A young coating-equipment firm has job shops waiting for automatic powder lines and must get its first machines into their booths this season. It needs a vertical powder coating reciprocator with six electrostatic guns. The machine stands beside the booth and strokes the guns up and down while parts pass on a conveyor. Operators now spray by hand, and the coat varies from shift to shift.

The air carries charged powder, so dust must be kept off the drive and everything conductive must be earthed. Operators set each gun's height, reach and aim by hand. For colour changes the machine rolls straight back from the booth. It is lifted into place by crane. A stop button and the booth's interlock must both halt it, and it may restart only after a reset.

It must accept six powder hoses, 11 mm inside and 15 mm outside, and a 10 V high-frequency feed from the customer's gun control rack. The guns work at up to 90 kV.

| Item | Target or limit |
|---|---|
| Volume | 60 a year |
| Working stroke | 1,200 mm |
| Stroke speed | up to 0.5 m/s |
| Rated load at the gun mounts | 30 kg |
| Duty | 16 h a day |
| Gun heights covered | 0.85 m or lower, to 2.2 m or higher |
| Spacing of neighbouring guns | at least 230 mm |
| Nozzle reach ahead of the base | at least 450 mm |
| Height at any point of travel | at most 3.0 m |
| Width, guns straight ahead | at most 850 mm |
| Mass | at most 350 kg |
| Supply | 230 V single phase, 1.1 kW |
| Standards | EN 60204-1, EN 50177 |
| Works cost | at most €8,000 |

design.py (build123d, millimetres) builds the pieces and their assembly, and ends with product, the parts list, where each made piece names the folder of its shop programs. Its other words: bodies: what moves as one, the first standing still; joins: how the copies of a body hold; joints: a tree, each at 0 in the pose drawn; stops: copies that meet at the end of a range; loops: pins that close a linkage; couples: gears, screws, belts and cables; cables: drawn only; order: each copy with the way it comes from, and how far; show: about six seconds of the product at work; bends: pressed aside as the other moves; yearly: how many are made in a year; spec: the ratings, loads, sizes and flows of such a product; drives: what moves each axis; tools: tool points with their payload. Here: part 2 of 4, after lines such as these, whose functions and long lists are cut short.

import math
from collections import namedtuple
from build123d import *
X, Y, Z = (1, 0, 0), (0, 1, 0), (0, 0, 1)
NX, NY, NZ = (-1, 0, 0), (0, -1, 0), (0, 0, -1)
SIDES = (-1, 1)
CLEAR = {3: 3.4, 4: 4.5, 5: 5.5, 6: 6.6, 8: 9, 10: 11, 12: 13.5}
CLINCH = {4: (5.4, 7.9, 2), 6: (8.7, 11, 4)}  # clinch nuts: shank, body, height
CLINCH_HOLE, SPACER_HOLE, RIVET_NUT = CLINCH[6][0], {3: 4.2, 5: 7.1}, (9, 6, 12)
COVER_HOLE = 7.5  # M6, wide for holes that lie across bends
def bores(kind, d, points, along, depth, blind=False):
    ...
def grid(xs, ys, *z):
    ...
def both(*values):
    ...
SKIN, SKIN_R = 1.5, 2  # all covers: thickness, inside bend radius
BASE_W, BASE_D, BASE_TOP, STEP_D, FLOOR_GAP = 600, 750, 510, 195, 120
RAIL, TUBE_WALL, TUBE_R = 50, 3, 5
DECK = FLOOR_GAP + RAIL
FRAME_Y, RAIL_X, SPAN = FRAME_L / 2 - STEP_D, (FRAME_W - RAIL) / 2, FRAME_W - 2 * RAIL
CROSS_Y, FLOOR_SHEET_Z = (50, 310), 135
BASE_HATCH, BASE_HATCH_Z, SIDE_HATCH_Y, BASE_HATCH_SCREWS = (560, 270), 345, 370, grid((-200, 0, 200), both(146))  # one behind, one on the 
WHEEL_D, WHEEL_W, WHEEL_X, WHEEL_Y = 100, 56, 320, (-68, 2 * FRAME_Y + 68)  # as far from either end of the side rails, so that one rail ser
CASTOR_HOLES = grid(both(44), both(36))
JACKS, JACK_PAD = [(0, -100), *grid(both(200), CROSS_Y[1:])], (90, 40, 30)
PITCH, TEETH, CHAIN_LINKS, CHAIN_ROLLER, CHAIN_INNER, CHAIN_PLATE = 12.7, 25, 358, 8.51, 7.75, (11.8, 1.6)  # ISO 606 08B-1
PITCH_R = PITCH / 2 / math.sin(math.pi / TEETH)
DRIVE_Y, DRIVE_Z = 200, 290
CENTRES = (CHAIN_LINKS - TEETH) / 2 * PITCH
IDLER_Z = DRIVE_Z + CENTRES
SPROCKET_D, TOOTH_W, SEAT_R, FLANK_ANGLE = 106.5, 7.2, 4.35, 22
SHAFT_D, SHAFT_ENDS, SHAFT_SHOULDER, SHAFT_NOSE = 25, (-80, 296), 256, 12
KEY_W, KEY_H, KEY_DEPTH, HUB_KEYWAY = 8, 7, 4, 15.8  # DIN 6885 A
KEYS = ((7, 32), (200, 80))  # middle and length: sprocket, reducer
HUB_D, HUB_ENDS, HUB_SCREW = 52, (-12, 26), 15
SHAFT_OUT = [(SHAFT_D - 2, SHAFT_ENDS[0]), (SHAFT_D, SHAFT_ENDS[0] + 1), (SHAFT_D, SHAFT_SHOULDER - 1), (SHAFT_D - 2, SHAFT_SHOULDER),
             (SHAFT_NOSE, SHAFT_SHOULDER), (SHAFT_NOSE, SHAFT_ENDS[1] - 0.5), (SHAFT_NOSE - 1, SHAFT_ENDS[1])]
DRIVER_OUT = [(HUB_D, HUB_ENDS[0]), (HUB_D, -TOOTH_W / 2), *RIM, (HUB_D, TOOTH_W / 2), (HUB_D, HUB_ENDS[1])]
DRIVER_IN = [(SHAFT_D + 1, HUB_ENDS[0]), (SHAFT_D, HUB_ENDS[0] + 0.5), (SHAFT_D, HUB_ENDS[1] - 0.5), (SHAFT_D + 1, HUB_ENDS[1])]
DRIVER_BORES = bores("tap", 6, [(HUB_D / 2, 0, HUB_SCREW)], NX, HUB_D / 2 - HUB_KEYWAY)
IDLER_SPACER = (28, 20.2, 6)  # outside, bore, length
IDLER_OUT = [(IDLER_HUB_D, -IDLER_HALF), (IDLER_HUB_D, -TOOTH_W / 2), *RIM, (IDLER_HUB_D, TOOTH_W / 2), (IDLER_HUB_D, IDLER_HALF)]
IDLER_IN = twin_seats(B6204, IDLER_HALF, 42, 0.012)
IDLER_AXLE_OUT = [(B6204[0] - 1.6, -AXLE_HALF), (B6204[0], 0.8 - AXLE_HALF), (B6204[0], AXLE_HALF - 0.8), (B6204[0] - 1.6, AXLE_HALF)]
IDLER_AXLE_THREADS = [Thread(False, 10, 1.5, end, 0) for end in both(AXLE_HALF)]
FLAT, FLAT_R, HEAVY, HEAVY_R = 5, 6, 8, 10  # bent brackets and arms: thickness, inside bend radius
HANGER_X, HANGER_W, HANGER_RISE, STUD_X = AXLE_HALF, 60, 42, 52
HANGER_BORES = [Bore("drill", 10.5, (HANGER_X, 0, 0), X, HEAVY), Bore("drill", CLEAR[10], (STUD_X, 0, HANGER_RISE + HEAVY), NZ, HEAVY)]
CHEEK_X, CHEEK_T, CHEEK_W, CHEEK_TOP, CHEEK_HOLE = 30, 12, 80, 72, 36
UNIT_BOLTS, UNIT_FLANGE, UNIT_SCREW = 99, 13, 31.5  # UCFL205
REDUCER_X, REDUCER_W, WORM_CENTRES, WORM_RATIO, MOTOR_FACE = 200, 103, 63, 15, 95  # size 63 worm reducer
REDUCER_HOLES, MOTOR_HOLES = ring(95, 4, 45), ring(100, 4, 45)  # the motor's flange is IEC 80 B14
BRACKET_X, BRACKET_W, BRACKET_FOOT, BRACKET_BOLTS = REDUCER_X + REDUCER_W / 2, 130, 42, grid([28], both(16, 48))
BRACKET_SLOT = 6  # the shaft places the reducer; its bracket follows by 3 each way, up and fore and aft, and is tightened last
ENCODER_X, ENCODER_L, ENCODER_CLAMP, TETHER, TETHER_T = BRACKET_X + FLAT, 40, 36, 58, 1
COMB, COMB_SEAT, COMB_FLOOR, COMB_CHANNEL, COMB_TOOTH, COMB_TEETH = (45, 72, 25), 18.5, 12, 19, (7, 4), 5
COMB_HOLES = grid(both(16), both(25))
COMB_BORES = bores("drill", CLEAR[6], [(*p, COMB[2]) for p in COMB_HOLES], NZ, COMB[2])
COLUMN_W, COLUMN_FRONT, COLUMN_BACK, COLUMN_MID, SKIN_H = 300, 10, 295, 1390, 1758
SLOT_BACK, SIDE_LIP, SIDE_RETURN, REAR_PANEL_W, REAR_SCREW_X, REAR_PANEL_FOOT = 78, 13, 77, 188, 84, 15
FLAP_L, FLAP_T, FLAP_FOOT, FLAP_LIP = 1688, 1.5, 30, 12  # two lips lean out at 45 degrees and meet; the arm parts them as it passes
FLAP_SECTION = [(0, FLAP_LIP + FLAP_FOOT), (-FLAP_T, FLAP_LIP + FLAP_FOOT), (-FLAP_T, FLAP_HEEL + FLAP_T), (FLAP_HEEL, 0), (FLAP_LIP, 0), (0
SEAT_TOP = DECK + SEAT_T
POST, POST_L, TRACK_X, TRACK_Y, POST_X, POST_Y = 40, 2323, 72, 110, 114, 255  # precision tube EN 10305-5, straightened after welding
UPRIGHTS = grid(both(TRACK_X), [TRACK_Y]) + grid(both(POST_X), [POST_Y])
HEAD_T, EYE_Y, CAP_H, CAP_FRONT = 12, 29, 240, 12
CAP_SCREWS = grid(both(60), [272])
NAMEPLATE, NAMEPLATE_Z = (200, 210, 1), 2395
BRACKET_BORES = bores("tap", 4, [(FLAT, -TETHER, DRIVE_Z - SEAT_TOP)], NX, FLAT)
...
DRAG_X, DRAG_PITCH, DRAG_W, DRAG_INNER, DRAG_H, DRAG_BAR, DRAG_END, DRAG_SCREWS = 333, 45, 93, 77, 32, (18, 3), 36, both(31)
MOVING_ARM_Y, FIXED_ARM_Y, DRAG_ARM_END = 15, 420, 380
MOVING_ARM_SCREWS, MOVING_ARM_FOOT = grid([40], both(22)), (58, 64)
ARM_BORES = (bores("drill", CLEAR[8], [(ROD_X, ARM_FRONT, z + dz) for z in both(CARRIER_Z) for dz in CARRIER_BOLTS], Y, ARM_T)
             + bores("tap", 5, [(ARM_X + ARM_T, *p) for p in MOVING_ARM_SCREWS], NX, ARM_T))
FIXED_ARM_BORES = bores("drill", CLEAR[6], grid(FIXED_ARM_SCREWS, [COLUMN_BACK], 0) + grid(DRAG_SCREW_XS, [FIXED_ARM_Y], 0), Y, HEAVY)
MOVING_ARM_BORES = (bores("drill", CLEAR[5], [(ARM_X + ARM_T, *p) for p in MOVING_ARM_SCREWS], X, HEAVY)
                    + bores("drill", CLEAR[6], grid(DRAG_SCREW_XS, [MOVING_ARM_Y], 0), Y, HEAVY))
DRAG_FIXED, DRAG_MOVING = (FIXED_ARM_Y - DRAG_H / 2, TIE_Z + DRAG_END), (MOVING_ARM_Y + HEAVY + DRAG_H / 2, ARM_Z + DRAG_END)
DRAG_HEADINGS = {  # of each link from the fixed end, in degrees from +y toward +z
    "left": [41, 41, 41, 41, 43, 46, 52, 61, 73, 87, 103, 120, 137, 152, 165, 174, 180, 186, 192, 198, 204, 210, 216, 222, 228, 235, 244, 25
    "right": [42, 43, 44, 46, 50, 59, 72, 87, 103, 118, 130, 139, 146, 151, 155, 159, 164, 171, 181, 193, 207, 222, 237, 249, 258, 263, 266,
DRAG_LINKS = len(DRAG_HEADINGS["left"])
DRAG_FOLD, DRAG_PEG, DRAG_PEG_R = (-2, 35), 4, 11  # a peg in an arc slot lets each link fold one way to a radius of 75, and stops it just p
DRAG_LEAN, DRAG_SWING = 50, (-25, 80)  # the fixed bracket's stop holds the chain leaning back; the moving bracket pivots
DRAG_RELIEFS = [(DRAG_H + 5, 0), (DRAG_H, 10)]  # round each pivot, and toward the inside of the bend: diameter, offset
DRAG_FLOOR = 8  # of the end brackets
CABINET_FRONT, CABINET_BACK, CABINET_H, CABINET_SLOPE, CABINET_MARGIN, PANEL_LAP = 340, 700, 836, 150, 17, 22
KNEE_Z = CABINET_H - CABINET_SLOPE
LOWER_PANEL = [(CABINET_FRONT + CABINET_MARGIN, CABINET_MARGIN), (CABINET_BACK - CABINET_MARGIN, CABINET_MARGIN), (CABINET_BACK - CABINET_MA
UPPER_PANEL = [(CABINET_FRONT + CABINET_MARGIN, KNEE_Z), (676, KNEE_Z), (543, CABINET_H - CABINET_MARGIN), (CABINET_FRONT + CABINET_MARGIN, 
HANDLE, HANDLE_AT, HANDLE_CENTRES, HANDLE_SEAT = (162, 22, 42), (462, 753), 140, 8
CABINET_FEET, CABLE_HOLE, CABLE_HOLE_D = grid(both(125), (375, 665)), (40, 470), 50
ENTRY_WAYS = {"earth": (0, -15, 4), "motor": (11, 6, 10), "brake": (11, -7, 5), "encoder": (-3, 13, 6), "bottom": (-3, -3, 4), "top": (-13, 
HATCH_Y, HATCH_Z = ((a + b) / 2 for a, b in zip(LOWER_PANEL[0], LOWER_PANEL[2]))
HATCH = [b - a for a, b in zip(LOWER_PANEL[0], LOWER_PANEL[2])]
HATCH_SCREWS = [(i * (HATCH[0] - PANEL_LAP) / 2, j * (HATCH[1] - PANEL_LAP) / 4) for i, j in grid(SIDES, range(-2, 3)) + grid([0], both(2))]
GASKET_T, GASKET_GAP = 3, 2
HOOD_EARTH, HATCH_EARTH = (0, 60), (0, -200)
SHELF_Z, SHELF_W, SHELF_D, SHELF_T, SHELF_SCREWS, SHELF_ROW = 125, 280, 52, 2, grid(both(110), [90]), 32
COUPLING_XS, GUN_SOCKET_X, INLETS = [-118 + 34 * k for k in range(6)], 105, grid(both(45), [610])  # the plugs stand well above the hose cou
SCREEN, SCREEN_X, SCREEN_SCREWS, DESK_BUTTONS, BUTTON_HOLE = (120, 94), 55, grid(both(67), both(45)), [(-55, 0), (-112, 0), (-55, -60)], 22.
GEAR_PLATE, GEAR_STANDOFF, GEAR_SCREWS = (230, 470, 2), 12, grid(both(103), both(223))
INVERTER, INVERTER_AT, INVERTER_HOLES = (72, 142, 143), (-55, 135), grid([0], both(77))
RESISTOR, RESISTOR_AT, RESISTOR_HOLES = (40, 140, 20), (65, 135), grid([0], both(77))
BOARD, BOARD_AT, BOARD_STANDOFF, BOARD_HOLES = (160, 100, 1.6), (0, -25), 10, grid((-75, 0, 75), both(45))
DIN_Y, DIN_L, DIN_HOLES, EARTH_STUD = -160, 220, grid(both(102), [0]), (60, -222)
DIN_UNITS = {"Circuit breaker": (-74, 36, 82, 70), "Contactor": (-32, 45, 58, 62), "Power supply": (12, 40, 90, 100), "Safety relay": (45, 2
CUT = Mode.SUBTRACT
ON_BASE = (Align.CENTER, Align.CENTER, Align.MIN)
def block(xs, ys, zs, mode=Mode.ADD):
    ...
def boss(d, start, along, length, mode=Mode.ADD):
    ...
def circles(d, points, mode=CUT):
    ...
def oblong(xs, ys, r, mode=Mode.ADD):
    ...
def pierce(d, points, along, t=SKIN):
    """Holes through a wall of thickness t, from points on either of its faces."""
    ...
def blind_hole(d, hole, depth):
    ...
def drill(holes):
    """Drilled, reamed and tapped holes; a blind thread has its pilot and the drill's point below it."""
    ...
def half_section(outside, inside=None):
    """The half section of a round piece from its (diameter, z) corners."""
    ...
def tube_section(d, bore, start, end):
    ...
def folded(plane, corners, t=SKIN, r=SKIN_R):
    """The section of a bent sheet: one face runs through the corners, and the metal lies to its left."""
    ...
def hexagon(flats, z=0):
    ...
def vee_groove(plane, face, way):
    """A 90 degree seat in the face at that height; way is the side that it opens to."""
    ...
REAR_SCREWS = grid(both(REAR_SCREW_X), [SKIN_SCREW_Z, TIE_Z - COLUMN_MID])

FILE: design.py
def make_rear_panel():
    """Its screws are all above the cabinet; its foot stands in the shroud, and it lifts out."""
    with BuildPart() as panel:
        with BuildSketch():
            oblong(both(REAR_PANEL_W / 2), (-SKIN_H / 2 - REAR_PANEL_FOOT, SKIN_H / 2), 3)
            circles(COVER_HOLE, REAR_SCREWS)
        extrude(amount=SKIN)
    return panel.part


def make_slot_flap():
    with BuildPart() as flap:
        with BuildSketch():
            Polygon(*FLAP_SECTION, align=None)
        extrude(amount=FLAP_L / 2, both=True)
    return flap.part


def make_cap_wall():
    with BuildPart() as wall:
        with BuildSketch():
            oblong(both(INNER_X), (-CAP_H, -SKIN), SKIN_R)
        extrude(amount=SKIN)
    return wall.part


def make_cap_top():
    half = COLUMN_W / 2
    with BuildPart() as top:
        extrude(folded(Plane.XZ.offset(-CAP_FRONT), [(half, -CAP_H), (half, 0), (-half, 0), (-half, -CAP_H)]), COLUMN_BACK - CAP_FRONT, dir=Y)
        pierce(CLEAR[12], [(0, EYE_Y, 0)], Z)
        pierce(COVER_HOLE, [(*p, 0) for p in CAP_SCREWS], Z)
    return top.part


def make_nameplate():
    with BuildPart() as plate:
        with BuildSketch():
            RectangleRounded(*NAMEPLATE[:2], 2)
        extrude(amount=NAMEPLATE[2])
    return plate.part


def make_sensor_bracket():
    with BuildPart() as bracket:
        extrude(folded(Plane.XZ, [(0, SENSOR_RISE + 22), (0, 0), (SENSOR_FEET[1] + 9, 0)], SENSOR_T), 12, both=True)
        with BuildSketch(Plane.YZ):
            with Locations((0, SENSOR_RISE)):
                SlotCenterToCenter(16, 12.4, rotation=90)
        extrude(amount=SENSOR_T, mode=CUT)
        pierce(CLEAR[4], grid(SENSOR_FEET, [0], 0), Z, SENSOR_T)
    return bracket.part


# ---------------------------------------------------------------- Drive
def tooth_gap(reach):
    """One gap, on +x: the outer end of a flank, the two ends of the roller's seat, the outer end of the other flank."""
    a = math.radians(FLANK_ANGLE)
    seat = (PITCH_R - SEAT_R * math.sin(a), SEAT_R * math.cos(a))
    tip = (seat[0] + reach * math.cos(a), seat[1] + reach * math.sin(a))
    return tip, seat, (seat[0], -seat[1]), (tip[0], -tip[1])


def cut_teeth():
    a, b, c, d = tooth_gap(6)
    with BuildSketch() as gap:
        with BuildLine():
            Polyline(c, d, a, b)
            ThreePointArc(b, (PITCH_R - SEAT_R, 0), c)
        make_face()
    with BuildSketch() as gaps:
        with PolarLocations(0, TEETH):
            add(gap.sketch)
    extrude(gaps.sketch.moved(Pos(0, 0, -TOOTH_W)), 2 * TOOTH_W, dir=Z, mode=CUT)


def make_drive_sprocket():
    with BuildPart() as sprocket:
        revolve(half_section(DRIVER_OUT, DRIVER_IN))
        cut_teeth()
        block((0, HUB_KEYWAY), both(KEY_W / 2), HUB_ENDS, CUT)
        drill(DRIVER_BORES)
    return sprocket.part


def make_idler_sprocket():
    with BuildPart() as sprocket:
        revolve(half_section(IDLER_OUT, IDLER_IN))
        cut_teeth()
    return sprocket.part


def make_drive_shaft():
    with BuildPart() as shaft:
        revolve(half_section(SHAFT_OUT))
        with BuildSketch(Plane.YZ.offset(SHAFT_D / 2 - KEY_DEPTH)):
            for middle, length in KEYS:
                with Locations((0, middle)):
                    SlotOverall(length, KEY_W, rotation=90)
        extrude(amount=KEY_H, mode=CUT)
    return shaft.part


def make_idler_axle():
    with BuildPart() as axle:
        revolve(half_section(IDLER_AXLE_OUT))
        Hole(IDLER_AXLE_THREADS[0].d / 2)
    return axle.part


def make_idler_spacer():
    with BuildPart() as spacer:
        revolve(tube_section(*IDLER_SPACER[:2], 0, IDLER_SPACER[2]))
    return spacer.part


def make_idler_hanger():
    with BuildPart() as hanger:
        extrude(folded(Plane.XZ, [(STUD_X + 20, HANGER_RISE + HEAVY), (HANGER_X, HANGER_RISE + HEAVY), (HANGER_X, -28)], HEAVY, HEAVY_R), HANGER_W / 2, both=True)
        drill(HANGER_BORES)
    return hanger.part


def make_reducer_bracket():
    height = DRIVE_Z - SEAT_TOP
    with BuildPart() as bracket:
        extrude(folded(Plane.XZ, [(0, height + 55), (0, 0), (BRACKET_FOOT, 0)], FLAT, FLAT_R), BRACKET_W / 2, both=True)
        with BuildSketch(Plane.YZ):
            with Locations((0, height)):
                Circle(25)
                with Locations(*REDUCER_HOLES):
                    SlotCenterToCenter(BRACKET_SLOT, CLEAR[8], rotation=90)
        extrude(amount=FLAT, mode=CUT)
        with BuildSketch():
            with Locations(*BRACKET_BOLTS):
                SlotCenterToCenter(BRACKET_SLOT, CLEAR[10], rotation=90)
        extrude(amount=FLAT, mode=CUT)
        drill(BRACKET_BORES)
    return bracket.part


def make_chain_comb():
    with BuildPart() as comb:
        Box(*COMB, align=ON_BASE)
        with BuildSketch(Plane.XY.offset(COMB_FLOOR)):
            Rectangle(COMB_CHANNEL, COMB[1])
            with GridLocations(0, PITCH, 1, COMB_TEETH):
                Rectangle(*COMB_TOOTH, mode=CUT)
        extrude(amount=COMB[2], mode=CUT)
        drill(COMB_BORES)
    return comb.part


def make_chain_keeper():
    with BuildPart() as keeper:
        with BuildSketch():
            RectangleRounded(COMB[0] + 5, COMB[1], 4)
            circles(CLEAR[6], COMB_HOLES)
        extrude(amount=FLAT)
    return keeper.part


def make_chain_block():
    with BuildPart() as spacer:
        Box(*COMB[:2], CHAIN_BLOCK_H, align=ON_BASE)
        drill(CHAIN_BLOCK_BORES)
    return spacer.part


# ---------------------------------------------------------------- Carriage and counterweight
def make_carriage_plate():
    with BuildPart() as plate:
        with BuildSketch():
            RectangleRounded(CARRIAGE_W, CARRIAGE_H, 10)
            circles(CLEAR[8], [(0, COMB_Z - CARRIAGE_Z + z) for z in CHAIN_BLOCK_BOLTS])
            with Locations(*grid([0], both(STRIKER_Z))):
                circles(CLEAR[8], STRIKER_HOLES)
            for side in SIDES:
                oblong((side * 58, side * 112), (-98, -32), 15, CUT)
        extrude(amount=CARRIAGE_T)
        drill(CARRIAGE_BORES)
    return plate.part


def make_carriage_arm():
    """The right one. Only its lower part passes through the slot."""
    web, drop = CARRIAGE_Y - ARM_T, ARM_Z - CARRIAGE_Z
    with BuildPart() as arm:
        extrude(folded(Plane.XY, [(ARM_ROOT, web), (ARM_X, web), (ARM_X, ARM_FRONT), (ARM_TIP, ARM_FRONT)], ARM_T, ARM_R), ARM_H / 2, both=True)
        with BuildSketch(Plane.YZ):
            oblong((web - ARM_R - 4, 2 * CARRIAGE_Y), (CARRIAGE_H / 2 - drop, ARM_H), 3)
        extrude(amount=ARM_TIP, mode=CUT)
        pierce(CLEAR[8], [(x, CARRIAGE_Y, z - drop) for x, z in ARM_BOLTS], Y, ARM_T)
        pierce(30, [(x, CARRIAGE_Y, z - drop) for x, z in OUTER_AXLES[3:]], Y, ARM_T)
        drill(ARM_BORES)
    return arm.part


def make_left_carriage_arm():
    right = make_carriage_arm()
    with BuildPart() as arm:
        mirror(right, Plane.YZ)
    return arm.part


def make_guide_roller():
    corners = [(d / 2, z) for d, z in ROLLER_OUT[1:] + ROLLER_IN[::-1] + ROLLER_OUT[:1]]
    with BuildPart() as roller:
        with BuildSketch(Plane.XZ):
            with BuildLine():
                Polyline(*corners)
                RadiusArc(corners[-1], corners[0], -ROLLER_CROWN)
            make_face()
        revolve()
    return roller.part


def hex_axle(throw):
    with BuildPart() as axle:
        extrude(hexagon(AXLE_HEX), AXLE_HEX_L)
        revolve(half_section(AXLE_OUT))
        revolve(Pos(0, -throw) * half_section(AXLE_STUD), Axis((0, -throw, 0), Z))
    return axle.part


def make_roller_axle():
    return hex_axle(0)


def make_eccentric_axle():
    """Turned by its hexagon before its nut is tightened, it takes the play out of the rollers."""
    return hex_axle(ECCENTRIC)


def make_roller_spacer():
    with BuildPart() as spacer:
        revolve(tube_section(*ROLLER_SPACER[:2], 0, ROLLER_SPACER[2]))
    return spacer.part


def make_striker():
    """A solid block behind the plate, which meets the bumpers between the tracks."""
    with BuildPart() as striker:
        Box(*STRIKER, align=ON_BASE)
        drill(STRIKER_BORES)
    return striker.part


def make_sensor_flag():
    with BuildPart() as flag:
        extrude(folded(Plane.XZ.offset(FLAG_LEAD), [(-STRIKER[0] / 2 - 2, 0), (FLAG_X, 0), (FLAG_X, FLAG_H)], FLAG_T), FLAG_L, dir=Y)
        pierce(CLEAR[8], [(*p, 0) for p in STRIKER_HOLES], Z, FLAG_T)
        pierce(16, [(0, CARRIAGE_Z + STRIKER_Z - COMB_Z - CHAIN_BLOCK_BOLTS[1], 0)], Z, FLAG_T)  # round a screw of the chain block
    return flag.part


def make_weight_carrier():
    with BuildPart() as plate:
        with BuildSketch():
            RectangleRounded(*WEIGHT, 10)
        extrude(amount=WEIGHT_BACK_T)
        drill(WEIGHT_BORES)
    return plate.part


def make_weight_plate():
    with BuildPart() as plate:
        with BuildSketch():
            RectangleRounded(*WEIGHT, 10)
            circles(CLEAR[10], WEIGHT_BOLTS)
        extrude(amount=WEIGHT_T)
    return plate.part


def make_weight_shoe():
    with BuildPart() as shoe:
        Box(*SHOE, align=(Align.CENTER, Align.MIN, Align.MIN))
        block(both(SHOE[0]), SHOE_SLOT, (SHOE_FLOOR, SHOE[2]), CUT)
        drill(SHOE_BORES)
        for hole in SHOE_BORES:
            boss(SHOE_SINK[0], hole.at, hole.along, SHOE_SINK[1], CUT)
    return shoe.part


def make_moving_chain_arm():
    root = ARM_X + ARM_T
    with BuildPart() as arm:
        extrude(folded(Plane.XY, [(root, MOVING_ARM_FOOT[0]), (root, MOVING_ARM_Y), (DRAG_ARM_END, MOVING_ARM_Y)], HEAVY, HEAVY_R), MOVING_ARM_FOOT[1] / 2, both=True)
        with BuildSketch(Plane.XZ):
            for side in SIDES:
                oblong((root + 40, 2 * DRAG_ARM_END), (side * BAR_H / 2, side * MOVING_ARM_FOOT[1]), 8)
        extrude(amount=-MOVING_ARM_Y - HEAVY, mode=CUT)
        fillet(arm.edges().filter_by(Axis.Y).group_by(Axis.X)[-1], 4)
        drill(MOVING_ARM_BORES)
    return arm.part


def make_fixed_chain_arm():
    leg = COLUMN_W / 2 - 4
    with BuildPart() as arm:
        extrude(folded(Plane.XY, [(REAR_PANEL_W / 2 + 2, COLUMN_BACK), (leg, COLUMN_BACK), (leg, FIXED_ARM_Y), (DRAG_ARM_END, FIXED_ARM_Y)], HEAVY, HEAVY_R), BAR_H / 2, both=True)
        fillet(arm.edges().filter_by(Axis.Y).group_by(Axis.X)[-1], 4)
        drill(FIXED_ARM_BORES)
    return arm.part


# ---------------------------------------------------------------- Rods and clamps
def make_gun_rod():
    with BuildPart() as rod:
        revolve(half_section(ROD_OUT))
    return rod.part


def make_rod_carrier():
    with BuildPart() as carrier:
        Box(BLOCK, BLOCK, CARRIER_T, align=ON_BASE)
        vee_groove(Plane.XZ, CARRIER_T, 1)
        drill(CARRIER_BORES)
    return carrier.part


def make_clamp_cap():
    with BuildPart() as cap:
        Box(BLOCK, BLOCK, CAP_T, align=ON_BASE)
        vee_groove(Plane.XZ, CAP_T, 1)
        drill(CAP_BORES)
        for x in both(PINCH):
            boss(PINCH_SINK[0], (x, 0, 0), Z, PINCH_SINK[1], CUT)
    return cap.part


def make_cross_clamp():
    with BuildPart() as clamp:
        Box(BLOCK, BLOCK, CROSS_L, align=ON_BASE)
        vee_groove(Plane.XZ, 0, -1)
        vee_groove(Plane.YZ, CROSS_L, 1)
        drill(CROSS_BORES)
    return clamp.part


def make_stub_arm():
    with BuildPart() as stub:
        revolve(half_section(STUB_OUT))
    return stub.part


def make_swivel_head():
    with BuildPart() as head:
        revolve(half_section(SWIVEL_OUT, SWIVEL_IN))
        pierce(GUN_POST_D, [(0, 0, SWIVEL_POST)], Y, SWIVEL_D)
    return head.part


def make_gun_post():
    """The knob's stud bears in the groove, so a loosened gun can turn but not lift out."""
    with BuildPart() as post:
        revolve(half_section(GUN_POST_OUT))
        drill(GUN_POST_BORES)
    return post.part


# ---------------------------------------------------------------- Gun
def make_gun_collar():
    with BuildPart() as collar:
        revolve(half_section(COLLAR_OUT, COLLAR_IN))
        block((-COLLAR_D, 0), both(COLLAR_SLIT / 2), (-COLLAR_L, 0), CUT)
        boss(COLLAR_SPOT, COLLAR_BORES[0].at, NY, COLLAR_D, CUT)
        boss(PINCH_SINK[0], COLLAR_BORES[1].at, NY, COLLAR_D, CUT)
        drill(COLLAR_BORES)
        blind_hole(POST_PIN[0], COLLAR_BORES[3], POST_PIN[1] + 1)
    return collar.part


def make_gun_barrel():
    with BuildPart() as barrel:
        revolve(half_section(BARREL_OUT, BARREL_IN))
        drill(BARREL_BORES)
    return barrel.part


def make_gun_nose():
    with BuildPart() as nose:
        revolve(half_section(NOSE_OUT, NOSE_IN))
        boss(INLET_BORE, (0, 0, INLET_CROSS), INLET_AXIS, 40, CUT)
    return nose.part


def make_powder_inlet():
    branch = Plane((0, 0, INLET_CROSS), z_dir=INLET_AXIS)
    with BuildPart() as inlet:
        boss(INLET_RING[0], (0, 0, NOSE_STEP), Z, INLET_RING[1])
        fillet(inlet.edges().sort_by(Axis.Z)[-1], 4)
        with BuildSketch(Plane.XY.offset(NOSE_STEP)):
            Circle(INLET_SADDLE[0] / 2)
            oblong(both(NOSE_D), (INLET_SADDLE[1], NOSE_D), 1, Mode.INTERSECT)
        extrude(amount=INLET_CROSS - NOSE_STEP)
        boss(INLET_BRANCH[0], branch.offset(10).origin, INLET_AXIS, INLET_BRANCH[1] - 10)
        boss(NOSE_D + 0.2, (0, 0, NOSE_STEP), Z, NOZZLE_START - NOSE_STEP, CUT)
        boss(INLET_BORE, branch.origin, INLET_AXIS, INLET_BRANCH[1], CUT)
        boss(FEED_SOCKET, branch.offset(INLET_SOCKET).origin, INLET_AXIS, INLET_BRANCH[1], CUT)
        with Locations(branch.offset(INLET_BRANCH[1] - 1.5)):
            Cone(FEED_SOCKET / 2, FEED_SOCKET / 2 + 1, 3, align=ON_BASE, mode=CUT)
    return inlet.part


def make_feed_tube():
    with BuildPart() as tube:
        with BuildLine():
            FilletPolyline(*FEED_PATH, radius=FEED_R)
        with BuildSketch(Plane(FEED_PATH[0], z_dir=Z)):
            Circle(FEED_D / 2)
            Circle(FEED_D / 2 - FEED_WALL, mode=CUT)
        sweep()
    return tube.part


def make_hose_nipple():
    with BuildPart() as nipple:
        revolve(half_section(NIPPLE_OUT, NIPPLE_IN))
    return nipple.part


def make_gun_back_plate():
    """Unpainted: two nuts clamp it to the cascade's earthed plug and to the hose nipple."""
    big, small = BARREL_D / 2 + 6, 14
    lean = math.asin((big - small) / FEED_Y)
    flank = [(big * math.cos(lean), big * math.sin(lean)), (small * math.cos(lean), FEED_Y + small * math.sin(lean))]
    other = [(-x, y) for x, y in flank]
    with BuildPart() as plate:
        with BuildSketch():
            with BuildLine():
                Line(*flank)
                ThreePointArc(flank[1], (0, FEED_Y + small), other[1])
                Line(other[1], other[0])
                ThreePointArc(other[0], (0, -big), flank[0])
            make_face()
            circles(12.5, [(0, 0)])
            circles(NIPPLE_NECK + 0.5, [(0, FEED_Y)])
            circles(CLEAR[4], BACK_HOLES)
        extrude(amount=BACK_T)
    return plate.part


def make_venturi_sleeve():
    with BuildPart() as sleeve:
        revolve(half_section(VENTURI_OUT, VENTURI_IN))
    return sleeve.part

def make_electrode_support():
    with BuildPart() as support:  # a ring, two vanes and a pointed hub
        revolve(half_section(SPIDER_OUT, SPIDER_IN))
        with BuildSketch(Plane.XY.offset(VENTURI_END)):
            for turn in (0, 180):
                with BuildLine(mode=Mode.PRIVATE) as middle:
                    CenterArc((0, 0), SPIDER_R, turn + SPIDER_START, 180 - 2 * SPIDER_START)
                SlotArc(middle.edge(), SPIDER_WINDOW)
        extrude(amount=SPIDER_END - VENTURI_END, mode=CUT)
    return support.part


def make_nozzle():
    with BuildPart() as nozzle:
        revolve(half_section(NOZZLE_OUT, NOZZLE_IN))
    return nozzle.part


def make_electrode():
    with BuildPart() as electrode:
        revolve(half_section(ELECTRODE_OUT))
    return electrode.part


def make_deflector():
    with BuildPart() as deflector:
        revolve(half_section(DEFLECTOR_OUT, DEFLECTOR_IN))
    return deflector.part


# ---------------------------------------------------------------- Control cabinet
DESK = Plane((0, CABINET_BACK - CABINET_SLOPE / 2, CABINET_H - CABINET_SLOPE / 2), x_dir=NX, z_dir=(0, 1, 1))


def make_cabinet_front():
    with BuildPart() as front:
        extrude(folded(Plane.YZ, [(CABINET_FRONT, CABINET_H - SKIN), (CABINET_FRONT, 0), (CABINET_BACK - SKIN, 0)]), INNER_X, both=True)
        pierce(COVER_HOLE, [(*p, 0) for p in CABINET_FEET], Z)
        pierce(CABLE_HOLE_D, [(*CABLE_HOLE, 0)], Z)
    return front.part


def make_cabinet_hood():
    with BuildPart() as hood:
        extrude(folded(Plane.YZ, [(CABINET_BACK, 0), (CABINET_BACK, KNEE_Z), (CABINET_BACK - CABINET_SLOPE, CABINET_H), (CABINET_FRONT, CABINET_H)]), INNER_X, both=True)
        with BuildSketch(Plane.XZ.offset(-CABINET_BACK)):
            circles(CLINCH_HOLE, SHELF_SCREWS, Mode.ADD)
            circles(BUTTON_HOLE, INLETS, Mode.ADD)
            circles(6, [HOOD_EARTH], Mode.ADD)
        extrude(amount=SKIN, mode=CUT)
        with BuildSketch(DESK):
            with Locations((SCREEN_X, 0)):
                RectangleRounded(*SCREEN, 1)
                circles(CLEAR[4], SCREEN_SCREWS, Mode.ADD)
            circles(BUTTON_HOLE, DESK_BUTTONS, Mode.ADD)
        extrude(amount=2 * SKIN, both=True, mode=CUT)
    return hood.part


def cabinet_wall():
    with BuildSketch(mode=Mode.PRIVATE) as windows:
        Polygon(*LOWER_PANEL, align=None)
        Polygon(*UPPER_PANEL, align=None)
        offset(amount=-PANEL_LAP)
        fillet(windows.vertices(), 8)
    with BuildSketch(mode=Mode.PRIVATE) as outline:
        Polygon((CABINET_FRONT, 0), (CABINET_BACK, 0), (CABINET_BACK, KNEE_Z), (CABINET_BACK - CABINET_SLOPE, CABINET_H), (CABINET_FRONT, CABINET_H), align=None)
        fillet(outline.vertices(), SKIN_R + SKIN)
        add(windows.sketch, mode=CUT)
    return outline.sketch


def make_cabinet_side():
    """The left one: two bars across its window carry the mounting plate."""
    wall = cabinet_wall()
    with BuildPart() as side:
        with BuildSketch():
            add(wall)
            with Locations((HATCH_Y, HATCH_Z)):
                with Locations(*[(0, z) for _, z in GEAR_SCREWS[:2]]):
                    Rectangle(HATCH[0], 50)
                circles(SPACER_HOLE[5], GEAR_SCREWS)
        extrude(amount=SKIN)
    return side.part


def make_hatch_frame():
    wall = cabinet_wall()
    with BuildPart() as side:
        with BuildSketch():
            add(wall)
            with Locations((HATCH_Y, HATCH_Z)):
                circles(CLINCH_HOLE, HATCH_SCREWS)
        extrude(amount=SKIN)
    return side.part


def make_lower_cabinet_panel():
    with BuildPart() as panel:
        with BuildSketch() as outline:
            Polygon(*LOWER_PANEL, align=None)
            fillet(outline.vertices(), 2)
        extrude(amount=SKIN)
    return panel.part


def make_upper_cabinet_panel():
    with BuildPart() as panel:
        with BuildSketch() as outline:
            Polygon(*UPPER_PANEL, align=None)
            fillet(outline.vertices(), 2)
            with Locations(HANDLE_AT):
                circles(CLINCH_HOLE, grid(both(HANDLE_CENTRES / 2), [0]))
        extrude(amount=SKIN)
    return panel.part


def make_cabinet_hatch():
    with BuildPart() as hatch:
        with BuildSketch():
            RectangleRounded(*HATCH, 2)
            circles(COVER_HOLE, HATCH_SCREWS)
            circles(6, [HATCH_EARTH])
        extrude(amount=SKIN)
    return hatch.part


def make_hatch_gasket():
    with BuildPart() as gasket:
        with BuildSketch():
            RectangleRounded(*HATCH, 2)
            RectangleRounded(*(size - 2 * PANEL_LAP for size in HATCH), 8, mode=CUT)
            circles(CLEAR[6], HATCH_SCREWS)
        extrude(amount=GASKET_T)
    return gasket.part


def make_hose_shelf():
    with BuildPart() as shelf:
        extrude(folded(Plane.YZ, [(SHELF_D, SHELF_Z), (0, SHELF_Z), (0, SHELF_Z - 50)], SHELF_T), SHELF_W / 2, both=True)
        pierce(COVER_HOLE, [(x, 0, z) for x, z in SHELF_SCREWS], Y, SHELF_T)
        pierce(16.4, grid(COUPLING_XS, [SHELF_ROW], SHELF_Z), Z, SHELF_T)
        pierce(BUTTON_HOLE, [(GUN_SOCKET_X, SHELF_ROW, SHELF_Z)], Z, SHELF_T)
    return shelf.part


GEAR_NUTS = [(cx + x, cy + y) for (cx, cy), holes in ((INVERTER_AT, INVERTER_HOLES), (RESISTOR_AT, RESISTOR_HOLES), ((0, DIN_Y), DIN_HOLES)) for x, y in holes]


def make_mounting_plate():
    with BuildPart() as plate:
        with BuildSketch():
            RectangleRounded(*GEAR_PLATE[:2], 4)
            circles(CLEAR[5] + 0.5, GEAR_SCREWS)
            circles(6, [EARTH_STUD])
            circles(CLINCH[4][0], GEAR_NUTS)
            with Locations(BOARD_AT):
                circles(SPACER_HOLE[3], BOARD_HOLES)
        extrude(amount=GEAR_PLATE[2])
    return plate.part


def make_stroke_board():
    with BuildPart() as board:
        with BuildSketch():
            Rectangle(*BOARD[:2])
            circles(3.2, BOARD_HOLES)
        extrude(amount=BOARD[2])
    return board.part


# ---------------------------------------------------------------- Standard parts
HEX_FLATS = {6: 10, 8: 13, 10: 16, 12: 18, 14: 21, 16: 24, 22: 27}


def shank(d, length):
    revolve(half_section([(0.8 * d, -length), (d, 0.1 * d - length), (d, 0)]))


def make_cap_screw(d, length):
    head, key = {3: (5.5, 2.5), 4: (7, 3), 5: (8.5, 4), 6: (10, 5), 8: (13, 6)}[d]
    with BuildPart() as screw:
        revolve(half_section([(head, 0), (head, 0.9 * d), (0.9 * head, d)]))
        shank(d, length)
        extrude(hexagon(key, d), -0.55 * d, mode=CUT)
    return screw.part


def make_button_screw(length):
    with BuildPart() as screw:
        revolve(half_section([(10.5, 0), (10.5, 0.5), (9.5, 1.3), (7.4, 2.5), (4.8, 3.3)]))
        shank(6, length)
        extrude(hexagon(4, 3.3), -2.2, mode=CUT)
    return screw.part


def make_hex_bolt(d, length):
    with BuildPart() as bolt:
        extrude(hexagon(HEX_FLATS[d]), {6: 4, 8: 5.3, 10: 6.4, 12: 7.5, 14: 8.8, 16: 10}[d])
        shank(d, length)
    return bolt.part


def make_set_screw(d, length):
    with BuildPart() as screw:
        shank(d, length)
        extrude(hexagon(d / 2), -d / 2, mode=CUT)
    return screw.part


def make_stud(d, start, end):
    with BuildPart() as stud:
        boss(d, (0, 0, start), Z, end - start)
    return stud.part


def make_nut(d, height, insert=0):
    with BuildPart() as nut:
        extrude(hexagon(HEX_FLATS[d]), height)
        if insert:
            boss(HEX_FLATS[d] - 1.5, (0, 0, height), Z, insert)
        Hole(d / 2)
    return nut.part


def make_sleeve(d, bore, length):
    """A washer, a standoff, a spring pin without its slit, or a rivet nut without its low head and bulge"""
    with BuildPart() as sleeve:
        revolve(tube_section(d, bore, 0, length))
    return sleeve.part


def make_bearing_ring(bearing, outer):
    bore, d, width, split = bearing
    race = [(split, 0), (split, 0.3 * width), (split + 2, 0.3 * width), (split + 2, 0.7 * width), (split, 0.7 * width), (split, width)]
    with BuildPart() as part:
        if outer:
            revolve(half_section([(d - 0.6, 0), (d, 0.3), (d, width - 0.3), (d - 0.6, width)], [(dia + 0.1, z) for dia, z in race]))
        else:
            revolve(half_section(race, [(bore, 0), (bore, width)]))
    return part.part


def make_clinch_nut(d):
    hole, body, height = CLINCH[d]
    with BuildPart() as nut:
        revolve(half_section([(hole, -0.9), (hole, 0), (body, 0), (body, height)], [(d, -0.9), (d, height)]))
    return nut.part


def make_key(length):
    with BuildPart() as key:
        with BuildSketch():
            SlotOverall(length, KEY_W)
        extrude(amount=KEY_H)
    return key.part


def make_o_ring(bore, cord):
    with BuildPart() as seal:
        Torus((bore + cord) / 2, cord / 2)
    return seal.part


# ---------------------------------------------------------------- Bought units
CASTOR_PLATE_T = 4


def make_castor_fork():
    top, inner = FLOOR_GAP - WHEEL_D / 2, WHEEL_W / 2 + 0.5
    with BuildPart() as fork:
        with BuildSketch(Plane.XY.offset(top)):
            RectangleRounded(108, 92, 8)
            circles(CLEAR[8], CASTOR_HOLES)
        extrude(amount=-CASTOR_PLATE_T)
        with BuildSketch(Plane.YZ.offset(inner), Plane.YZ.offset(-inner - 4)):
            Polygon((-15, -5), (15, -5), (40, top - 1), (-40, top - 1), align=None)
            Circle(16)
        extrude(amount=4)
        boss(12, (-inner - 10, 0, 0), X, 2 * inner + 30)
        with BuildSketch(Plane.YZ.offset(inner + 4), Plane.YZ.offset(-inner - 14)):
            RegularPolygon(9, 6, major_radius=False)
        extrude(amount=10)
    return fork.part


def make_castor_wheel():
    half = WHEEL_W / 2
    twin = [(30, -half), (34, 4 - half), (74, 4 - half), (78, -half), (WHEEL_D - 8, -half), (WHEEL_D - 2, 3 - half), (WHEEL_D, 7 - half), (WHEEL_D, -9), (WHEEL_D - 3, -4), (WHEEL_D - 16, -1)]
    with BuildPart() as wheel:
        revolve(half_section(twin + [(d, -z) for d, z in reversed(twin)], [(12.1, -half), (12.1, half)]))
    return wheel.part


def make_lifting_eye():
    with BuildPart() as eye:
        revolve(half_section([(28, 0), (28, 6), (16, 12), (12, 17)]))
        with Locations(Location((0, 0, 34), (90, 0, 0))):
            Torus(19, 5)
        shank(12, 18)
    return eye.part


def make_bumper():
    with BuildPart() as bumper:
        Cylinder(BUMPER[0] / 2, BUMPER[1], align=ON_BASE)
        fillet(bumper.edges().sort_by(Axis.Z)[-1], 3)
        shank(8, 10)
    return bumper.part


SENSOR_L = 50


def make_limit_sensor():
    with BuildPart() as sensor:
        revolve(half_section([(10.5, 0), (10.5, 2), (12, 2), (12, SENSOR_L - 8), (10, SENSOR_L - 8), (7, SENSOR_L)]))
    return sensor.part


UNIT_RACE = [(34, 2), (34, 9), (44, 9), (44, 23), (34, 23), (34, 36)]


def make_flange_housing():
    with BuildPart() as housing:
        with BuildSketch() as outline:
            Polygon((0, -86), (37, 0), (0, 86), (-37, 0), align=None)  # UCFL205: 130 x 68 once rounded
            fillet(outline.vertices().group_by(Axis.X)[1], 14)
            fillet(outline.vertices().filter_by_position(Axis.Y, -1, 1), 34)
            circles(16, grid([0], both(UNIT_BOLTS / 2)))
        extrude(amount=UNIT_FLANGE)
        revolve(half_section([(68, 0), (62, 27)]))
        revolve(half_section([(d + 0.1, z) for d, z in [(34, 0), *UNIT_RACE[1:]]]), mode=CUT)
    return housing.part


def make_flange_insert():
    with BuildPart() as insert:
        revolve(half_section(UNIT_RACE, [(SHAFT_D, 2), (SHAFT_D, 36)]))
        boss(6, (0, 0, UNIT_SCREW), Y, 20, CUT)
    return insert.part


WHEEL_SECTION = [(40, -56), (40, -13), (100, -13), (100, 13), (40, 13), (40, 56)]
WORM_SECTION = [(20, -62), (20, -45), (24, -45), (24, 48), (52, 48), (52, 63), (32, 63), (32, MOTOR_FACE - 4)]
MOTOR_SHAFT = (19, 40, 6, 12)  # IEC 80: diameter, length, key width, key top from the axis


def make_reducer_case():
    """The output runs along z, the worm along x above it."""
    worm = Plane((0, WORM_CENTRES, 0), x_dir=Y, z_dir=X)
    with BuildPart() as case:
        with BuildSketch():
            RectangleRounded(144, 144, 18)
        extrude(amount=27, both=True)
        Cylinder(55, REDUCER_W)
        block(both(60), (-72, -63), both(REDUCER_W / 2 - 1))
        boss(70, worm.offset(-76).origin, X, MOTOR_FACE + 70)
        with BuildSketch(worm.offset(MOTOR_FACE)):
            Circle(60)
            circles(CLEAR[6], MOTOR_HOLES)
        extrude(amount=-10)
        boss(80, worm.offset(MOTOR_FACE).origin, NX, 4, CUT)
        revolve(half_section([(d + 0.1, z * 1.004) for d, z in WHEEL_SECTION]), mode=CUT)
        revolve(worm * half_section([(d + 0.1, z * 1.001) for d, z in WORM_SECTION]), Axis(worm.origin, X), mode=CUT)
        block(both(25), (40, WORM_CENTRES), both(11), CUT)
        drill(bores("tap", 8, [(*p, REDUCER_W / 2) for p in REDUCER_HOLES], NZ, 18))
    return case.part


def make_reducer_wheel():
    with BuildPart() as wheel:
        revolve(half_section(WHEEL_SECTION, [(SHAFT_D, -56), (SHAFT_D, 56)]))
        block((0, HUB_KEYWAY), both(KEY_W / 2), both(56), CUT)
    return wheel.part


def make_reducer_worm():
    d, length, key, top = MOTOR_SHAFT
    with BuildPart() as worm:
        revolve(half_section(WORM_SECTION))
        boss(d, (0, 0, MOTOR_FACE), NZ, length + 2, CUT)
        block(both(key / 2), (0, top + 0.3), (MOTOR_FACE - length - 2, MOTOR_FACE), CUT)
    return worm.part


ROTOR_SECTION = [(MOTOR_SHAFT[0], -MOTOR_SHAFT[1]), (MOTOR_SHAFT[0], 0), (20, 0), (20, 50), (80, 50), (80, 140), (20, 140), (20, 208), (96, 208), (96, 216), (20, 216), (20, 255), (130, 255), (130, 275)]
MOTOR_GLAND = (68, 100, 70)


def make_motor_stator():
    """Housing with fins, terminal box, brake and fan cowl; the box stands on +y."""
    with BuildPart() as motor:
        revolve(half_section([(80, -3), (80, 0), (120, 0), (120, 14), (136, 24), (136, 185), (158, 185), (158, 275), (130, 292)]))
        with BuildSketch(Plane.XY.offset(28)):
            with PolarLocations(72, 24):
                Rectangle(13, 3)
        extrude(amount=152)
        with BuildSketch(Plane.XZ.offset(-55)):
            oblong(both(48), (24, 120), 8)
        extrude(amount=-70)
        boss(24, MOTOR_GLAND, NX, 22)
        revolve(half_section([(d + (0.1 if d < 30 else 0.6), z) for d, z in ROTOR_SECTION]), mode=CUT)
        drill(bores("tap", 6, [(*p, 0) for p in MOTOR_HOLES], Z, 13))
    return motor.part


def make_motor_rotor():
    """Shaft with its key, cage, brake disc and fan."""
    with BuildPart() as rotor:
        revolve(half_section(ROTOR_SECTION))
        block(both(MOTOR_SHAFT[2] / 2), (0, MOTOR_SHAFT[3]), (-37, -5))
    return rotor.part


ENCODER_SHAFT = [(17, 2), (17, 14), (40, 14), (40, 16), (17, 16), (17, 32), (26, 32), (26, ENCODER_L)]


def make_encoder_body():
    """It rides on the shaft; a slotted spring tether keeps it from turning."""
    with BuildPart() as body:
        revolve(half_section([(58, 3), (58, 29), (54, 31)]))
        block((-26, -16), both(7), (0, 3))
        with BuildSketch():
            oblong((-TETHER - 9, -16), both(7), 3)
            with Locations((-TETHER, 0)):
                SlotCenterToCenter(3, CLEAR[4], mode=CUT)
        extrude(amount=TETHER_T)
        revolve(half_section([(d + 0.1, z) for d, z in ENCODER_SHAFT]), mode=CUT)
    return body.part


def make_encoder_shaft():
    with BuildPart() as shaft:
        revolve(half_section(ENCODER_SHAFT, [(SHAFT_NOSE, 2), (SHAFT_NOSE, ENCODER_L)]))
        boss(4, (0, 0, ENCODER_CLAMP), Y, 14, CUT)
    return shaft.part


def chain_pins():
    """The pins of the endless chain about the drive shaft: up the front run, over the idler, down the rear run."""
    run, step = int(CENTRES / PITCH) + 1, 2 * math.pi / TEETH
    half = [(-PITCH_R, k * PITCH) for k in range(run)]
    half += [(-PITCH_R * math.cos((k + 0.5) * step), CENTRES + PITCH_R * math.sin((k + 0.5) * step)) for k in range(TEETH // 2)]
    return half + [(-x, CENTRES - y) for x, y in half]


def make_roller_chain():
    pins, (height, t) = chain_pins(), CHAIN_PLATE
    links = [Location(((a[0] + b[0]) / 2, (a[1] + b[1]) / 2), math.degrees(math.atan2(b[1] - a[1], b[0] - a[0]))) for a, b in zip(pins, pins[1:] + pins[:1])]
    with BuildPart() as plate:
        Box(PITCH + height - 1, height, t)
        chamfer(plate.edges().filter_by(Axis.Z), 3)
    with BuildPart() as roller:
        Cylinder(CHAIN_ROLLER / 2, CHAIN_INNER)
    with BuildPart() as chain:
        add([place * Pos(0, 0, z) * plate.part for k, place in enumerate(links) for z in both(CHAIN_INNER / 2 + t / 2 + k % 2 * t)] + [Pos(*pin) * roller.part for pin in pins], clean=False)
    return chain.part


def drag_cheeks(start, end, socket, pin, fold=DRAG_FOLD, lean=0):
    """Two side walls along y, halved where they lap the next link: a socket at the start, a pin at the end."""
    lap, r = (DRAG_W + DRAG_INNER) / 4, DRAG_H / 2
    with BuildSketch(Plane.YZ, mode=Mode.PRIVATE) as slot:
        with BuildLine(mode=Mode.PRIVATE) as middle:
            CenterArc((start, 0), DRAG_PEG_R, -fold[1], fold[1] - fold[0])
        SlotArc(middle.edge(), DRAG_PEG + 0.2)
    for side in SIDES:
        way = (side, 0, 0)
        block((side * DRAG_INNER / 2, side * DRAG_W / 2), (start, end), both(r))
        for y in [start] * socket + [end] * pin:
            boss(DRAG_H, (side * DRAG_INNER / 2, y, 0), way, (DRAG_W - DRAG_INNER) / 2)
        if socket:
            for d, z in DRAG_RELIEFS:
                boss(d, (0, start, z), way, lap + 0.1, CUT)
            boss(12.2, (0, start, 0), way, DRAG_W, CUT)
            extrude(slot.sketch, lap + 3, dir=way, mode=CUT)
        if pin:
            for d, z in DRAG_RELIEFS:
                boss(d, (side * (lap - 0.1), end, z), way, DRAG_W, CUT)
            boss(12, (side * (lap - 0.1), end, 0), way, 4)
            boss(DRAG_PEG, Vector(side * (lap - 0.1), end) + Vector(0, DRAG_PEG_R).rotate(Axis.X, -lean), way, 2.8)


def make_drag_link():
    with BuildPart() as link:
        drag_cheeks(0, DRAG_PITCH, True, True)
        with Locations(*[(0, DRAG_PITCH / 2, z) for z in both((DRAG_H - DRAG_BAR[1]) / 2)]):
            Box(DRAG_INNER - 0.6, *DRAG_BAR)
            Box(DRAG_INNER + 2, 12, DRAG_BAR[1])
    return link.part


def make_drag_end(fixed):
    """An end bracket with two threaded inserts in its floor; its pivot is the origin."""
    way = -1 if fixed else 1
    tail = way * (DRAG_END + BAR_H / 2)
    with BuildPart() as end:
        drag_cheeks(min(tail, 0), max(tail, 0), not fixed, fixed, DRAG_SWING, DRAG_LEAN)
        block(both(DRAG_INNER / 2), (way * 22, tail), (-DRAG_H / 2, DRAG_FLOOR - DRAG_H / 2))
        pierce(6, grid(DRAG_SCREWS, [way * DRAG_END], -DRAG_H / 2), Z, DRAG_FLOOR)
    return end.part


def make_star_knob():
    with BuildPart() as knob:
        revolve(half_section([(20, 0), (22, 8), (KNOB_D, 10), (KNOB_D, 19), (38, 23), (20, 25.5), (6, 26)]))
        with PolarLocations(KNOB_D / 2 + 9, KNOB_LOBES, 180 / KNOB_LOBES):
            Cylinder(12.5, 60, mode=CUT)
        shank(8, KNOB_STUD)
    return knob.part


PLUG_L = 22


def make_cascade():
    with BuildPart() as cascade:
        revolve(half_section([(12, GUN_BACK - PLUG_L), (12, GUN_BACK), (CASCADE_D - 0.3, GUN_BACK), (CASCADE_D - 0.3, CASCADE_END)]))
        boss(4, (0, 0, CASCADE_END), NZ, 10, CUT)
    return cascade.part


def make_gun_resistor():
    with BuildPart() as resistor:
        revolve(half_section([(4, CASCADE_END - 8), (4, CASCADE_END), (DUCT - 0.1, CASCADE_END), *seal_groove(DUCT - 0.1, DUCT, DUCT_SEAL_Z),
                              (DUCT - 0.1, RESISTOR_END - 1), (DUCT - 2, RESISTOR_END)]))
        boss(3, (0, 0, RESISTOR_END), NZ, 10, CUT)
    return resistor.part


def make_tip_resistor():
    with BuildPart() as stem:
        revolve(half_section([(3, RESISTOR_END - STEM_STUD), (3, RESISTOR_END), (STEM_D, RESISTOR_END), (STEM_D, STEM_END)]))
        boss(3, (0, 0, STEM_END), NZ, ELECTRODE_STUD + 1, CUT)
    return stem.part


def make_handle():
    length, width, height = HANDLE
    with BuildPart() as handle:
        with BuildSketch(Plane.XZ):
            RectangleRounded(length, 2 * height, 16)
            RectangleRounded(length - 2 * width, 2 * height - 24, 10, mode=CUT)
            split(bisect_by=Plane.ZX)
        extrude(amount=width / 2, both=True)
        with Locations((0, 0, height)), GridLocations(0, 5, 1, 4):
            Box(HANDLE_CENTRES - 16, 2, 2, mode=CUT)
        for x in both(HANDLE_CENTRES / 2):
            boss(CLEAR[6], (x, 0, 0), Z, HANDLE_SEAT, CUT)
            boss(12, (x, 0, HANDLE_SEAT), Z, height, CUT)
    return handle.part


def make_grommet(d, wall):
    t = wall / 2
    with BuildPart() as grommet:
        revolve(half_section([(d - 1, -t - 3), (d + 2, -t), (d, -t), (d, t), (d + 6, t), (d + 4, t + 2)], [(d - 7, -t - 3), (d - 7, t + 2)]))
    return grommet.part


def make_cable_entry():
    """Snaps through both sheets; each cable pierces a membrane of its own."""
    d = CABLE_HOLE_D
    with BuildPart() as entry:
        revolve(half_section([(d + 1, -SKIN - 2), (d + 3, -SKIN), (d, -SKIN), (d, SKIN), (d + 8, SKIN), (d + 6, SKIN + 4)]))
        for x, y, size in ENTRY_WAYS.values():
            pierce(size, [(x, y, 0)], Z, 6)
    return entry.part


LUG_T = 2


def make_inverter():
    w, h, depth = INVERTER
    with BuildPart() as inverter:
        Box(w, h + 24, LUG_T, align=ON_BASE)
        Box(w, h, depth, align=ON_BASE)
        chamfer(inverter.edges().group_by(Axis.Z)[-1], 4)
        with Locations((0, 0, 24)), GridLocations(9, 0, 7, 1):
            Box(5, h, 36, mode=CUT)
        block(both(24), (25, 50), (depth - 1, depth), CUT)
        boss(18, (0, 0, depth), Z, 6)
        pierce(CLEAR[4], [(*p, 0) for p in INVERTER_HOLES], Z, LUG_T)
    return inverter.part


def make_braking_resistor():
    with BuildPart() as resistor:
        Box(RESISTOR[0], RESISTOR[1] + 26, LUG_T, align=ON_BASE)
        Box(*RESISTOR, align=ON_BASE)
        with Locations((0, 0, RESISTOR[2])), GridLocations(7, 0, 5, 1):
            Box(3, RESISTOR[1], 4, mode=CUT)
        pierce(CLEAR[4], [(*p, 0) for p in RESISTOR_HOLES], Z, LUG_T)
    return resistor.part


def make_din_rail():
    with BuildPart() as rail:  # EN 60715 TH35 x 7.5
        block(both(DIN_L / 2), both(13.5), (0, 7.5))
        block(both(DIN_L / 2), both(17.5), (6.5, 7.5))
        block(both(DIN_L / 2), both(12.5), (1, 7.5), CUT)
        pierce(CLEAR[4], [(*p, 0) for p in DIN_HOLES], Z)
    return rail.part


def make_din_unit(name):
    _, w, h, depth = DIN_UNITS[name]
    with BuildPart() as unit:
        block(both(w / 2), both(h / 2), (3, depth - 14))
        block(both(w / 2), both(min(22.5, h / 3)), (3, depth))
        block(both(w), both(17.5), (6.5, 7.5), CUT)
        block(both(w), both(16), (0, 7.5), CUT)
        with Locations((0, 0, depth - 14)), GridLocations(w / 2, h - 8, 2, 2):
            Hole(2.5, 5)
    return unit.part


def make_touch_panel():
    with BuildPart() as panel:
        with BuildSketch():
            RectangleRounded(SCREEN[0] + 26, SCREEN[1] + 16, 5)
        extrude(amount=9)
        block(both(SCREEN[0] / 2 - 1), both(SCREEN[1] / 2 - 1), (-30, 0))
        block(both(48), both(28), (8, 9), CUT)
        drill(bores("tap", 4, [(*p, 0) for p in SCREEN_SCREWS], Z, 8))
    return panel.part


DEVICE_L = 42
DEVICE_HEADS = {"stop": [(30, 0), (30, 10), (22, 12), (22, 20), (40, 20), (40, 27), (26, 33)], "switch": [(38, 0), (38, 6), (28, 9)],
                "push": [(29, 0), (29, 9), (23, 10), (22, 12)], "socket": [(30, 0), (30, 4), (24, 4), (24, 20)]}


def make_panel_device(kind):
    with BuildPart() as device:
        revolve(half_section([(20, -DEVICE_L), (20, -14), (22, -14), (22, 0), *DEVICE_HEADS[kind]]))
        if kind == "switch":
            block(both(4), both(14), (9, 24))
    return device.part


HOSE_TAIL = 32


def make_hose_coupling():
    with BuildPart() as coupling:
        revolve(half_section([(11, -40), (12, -36), (12, -16), (16, -16), (16, 0), (12, 0), (12, HOSE_TAIL - 4), (11, HOSE_TAIL)]))
        extrude(hexagon(22), 6)
        Hole(4.5)
    return coupling.part


# ---------------------------------------------------------------- Where the copies stand
def at(point, z=Z, x=None):
    return Location(Plane(point, x_dir=x, z_dir=z))


def on(frames, points, level=0, way=Z):
    """Places at (x, y) points of each frame, at that level of its z."""
    return [frame * at((*p, level), way, X) for frame in frames for p in points]


def stacked(frames, *levels, way=Z):
    return [frame * at((0, 0, level), way, X) for frame in frames for level in levels]


def behind(frames, holes):
    """Places at the far mouth of each hole."""
    return [frame * at(hole.at, hole.along) * Pos(0, 0, hole.depth) for frame in frames for hole in holes]


def with_twin(places, height):
    """The places, and the same again turned end for end about the middle at that height."""
    return places + [Location((0, 0, 2 * height), (0, 180, 0)) * place for place in places]


def drag_path(side):
    """Each link's (y, z) pivot and heading; the arch is eased until its last pin meets the moving bracket."""
    headings = [math.radians(h) for h in DRAG_HEADINGS[side]]
    for _ in range(80):
        pivots = [DRAG_FIXED]
        for h in headings:
            pivots.append((pivots[-1][0] + DRAG_PITCH * math.cos(h), pivots[-1][1] + DRAG_PITCH * math.sin(h)))
        dy, dz = (goal - end for goal, end in zip(DRAG_MOVING, pivots[-1]))
        headings = [h + (dz * math.cos(h) - dy * math.sin(h)) / (DRAG_PITCH * DRAG_LINKS) for h in headings]
    return [(pivot, math.degrees(h)) for pivot, h in zip(pivots, headings)]


FLOOR = [Location()]
HANDS = {"left": -1, "right": 1}
GUNS = range(1, 7)
CASTORS = [Pos(x, y, WHEEL_D / 2) for x, y in grid(both(WHEEL_X), WHEEL_Y)]
BASE_HATCHES = [at((0, BASE_D, BASE_HATCH_Z), Y, NX), at((BASE_W / 2, SIDE_HATCH_Y, BASE_HATCH_Z), X, Y)]
SHAFT = [at((0, DRIVE_Y, DRIVE_Z), X, Y)]
KEYED = [SHAFT[0] * Rot(0, 0, 180)]
IDLER = [at((0, DRIVE_Y, IDLER_Z), X, Y)]
IDLER_ENDS = [at((side * (HANGER_X + HEAVY), DRIVE_Y, IDLER_Z), (side, 0, 0)) for side in SIDES]
TAKE_UP = grid(both(STUD_X), [DRIVE_Y])
UNITS = [at((side * (CHEEK_X + CHEEK_T), DRIVE_Y, DRIVE_Z), (side, 0, 0), (0, side, 0)) for side in SIDES]
UNIT_SEATS = on(UNITS, grid([0], both(UNIT_BOLTS / 2)), UNIT_FLANGE)
WORM = [at((REDUCER_X, DRIVE_Y, DRIVE_Z + WORM_CENTRES), Y, NX)]
MOTOR_FRAME = [WORM[0] * Location((0, 0, MOTOR_FACE), -90)]  # its terminal box faces the open middle of the base
REDUCER_SEATS = on(SHAFT, REDUCER_HOLES, BRACKET_X + FLAT)
BRACKET_SEATS = on([Pos(BRACKET_X, DRIVE_Y, SEAT_TOP)], BRACKET_BOLTS, FLAT)
CARRIAGE = [at((0, CARRIAGE_Y + CARRIAGE_T, CARRIAGE_Z), NY, X)]
ROLLERS = [at((x, TRACK_Y + side * (ROLLER_HALF + ROLLER_SPACER[2] / 2), CARRIAGE_Z + z), (0, side, 0)) for side in SIDES for x, z in AXLES]
AXLE_NUTS = on(CARRIAGE, AXLE_HOLES, CARRIAGE_T)
FLAGS = with_twin(on(CARRIAGE, [(0, -STRIKER_Z)], CARRIAGE_T), CARRIAGE_Z)
ARMS = with_twin([Pos(0, 0, ARM_Z)], ARM_Z)
COMBS = [at((0, DRIVE_Y - PITCH_R - COMB_SEAT, COMB_Z), Y, NX), at((0, WEIGHT_Y, WEIGHT_Z), Y, NX)]
STACK = [at((0, WEIGHT_Y, WEIGHT_Z), NY, X)]
SHOE_SEATS = on(STACK, SHOE_SCREWS, SHOE_SINK[1] - SHOE[1], NZ)
ENDS = with_twin([Pos(0, 0, COLUMN_MID - BULKHEAD_Z)], COLUMN_MID)
POSTS = on(FLOOR, UPRIGHTS[2:], SEAT_TOP)
RISER = [POSTS[0] * at(hole.at, X) * Pos(0, 0, -TUBE_WALL / 2) for hole in POST_BORES]
BULKHEADS = with_twin([Pos(0, 0, COLUMN_MID + BULKHEAD_Z)], COLUMN_MID)[::-1]
SENSORS = [end * at((0, SENSOR_Y, SENSOR_RISE), X, Z) for end in ENDS]
SKINS = with_twin([Pos(0, 0, COLUMN_MID)], COLUMN_MID)
REAR = [at((0, COLUMN_BACK, COLUMN_MID), Y, NX)]
FIXED_ARMS = with_twin([Pos(0, 0, TIE_Z)], TIE_Z)
CARRIERS = [at((x, ARM_FRONT, ARM_Z + z), NY, X) for x, z in grid(both(ROD_X), both(CARRIER_Z))]
MOUNTS = [(x, CLAMP_TOP - k * GUN_PITCH) for x in both(ROD_X) for k in (2, 1, 0)]
CAPS = ([at((x, ROD_Y - ROD_GAP - CAP_T, ARM_Z + z), Y, NX) for x, z in grid(both(ROD_X), both(CARRIER_Z))]
        + [place for x, z in MOUNTS for place in (at((x - ROD_GAP - CAP_T, ROD_Y, z), X, Y), at((x + STUB_OFFSET + STUB_GAP + CAP_T, ROD_Y, z), NX, Z))])
SWIVELS = [at((x + STUB_OFFSET, SWIVEL_Y, z), NY, X) for x, z in MOUNTS]
GUN_FRAMES = on(SWIVELS, [(0, GUN_RISE)], SWIVEL_POST + COLLAR_L / 2)
LINKS = {side: [Location((way * DRAG_X, *pivot), (heading, 0, 0)) for pivot, heading in drag_path(side)] for side, way in HANDS.items()}
CABINET = [Pos(0, 0, BASE_TOP)]
CABINET_SIDE = [at((0, 0, BASE_TOP), X, Y)]
CABINET_REAR = [at((0, CABINET_BACK, BASE_TOP), Y, NX)]
HATCH_FRAME = on(CABINET_SIDE, [(HATCH_Y, HATCH_Z)], COLUMN_W / 2)
HANDLES = [at((side * (COLUMN_W / 2 + SKIN), HANDLE_AT[0], BASE_TOP + HANDLE_AT[1]), (side, 0, 0), Y) for side in SIDES]
DESK_FRAME = [CABINET[0] * Location(DESK)]
SHELF = [Pos(0, CABINET_BACK + SHELF_ROW, BASE_TOP + SHELF_Z)]
GEAR = on(CABINET_SIDE, [(HATCH_Y, HATCH_Z)], GEAR_STANDOFF + GEAR_PLATE[2] - COLUMN_W / 2)
BOARD_FRAME = on(GEAR, [BOARD_AT], BOARD_STANDOFF - GEAR_PLATE[2])
EARTHS = on(GEAR, [EARTH_STUD]) + on(CABINET_REAR, [HOOD_EARTH], -SKIN, NZ) + on(HATCH_FRAME, [HATCH_EARTH], GASKET_GAP, NZ)
BUTTONS = on(DESK_FRAME, DESK_BUTTONS) + on(CABINET_REAR, INLETS)

PLACES = {
    # Base
    "Side rail": [Location((side * RAIL_X, FRAME_Y, DECK - RAIL / 2), (0, 0, -90 * side)) for side in SIDES],
    "Front rail": [Location((0, RAIL / 2 - STEP_D, DECK - RAIL / 2), (0, 0, 180))],
    "Rear rail": [Pos(0, BASE_D - SKIN - RAIL / 2, DECK - RAIL / 2)],
    "Cross tube": on(FLOOR, grid([0], CROSS_Y), DECK - RAIL / 2),
    "Castor beam": on(FLOOR, grid([0], WHEEL_Y), FLOOR_GAP),
    "Front floor": stacked(FLOOR, FLOOR_SHEET_Z),
    "Rear floor": stacked(FLOOR, FLOOR_SHEET_Z),

    "Jack pad": on(FLOOR, JACKS, FLOOR_GAP - JACK_PAD[2] / 2),
    "Column seat": stacked(FLOOR, DECK),
    "Castor fork": CASTORS,
    "Castor wheel": [place * Rot(0, 90, 0) for place in CASTORS],
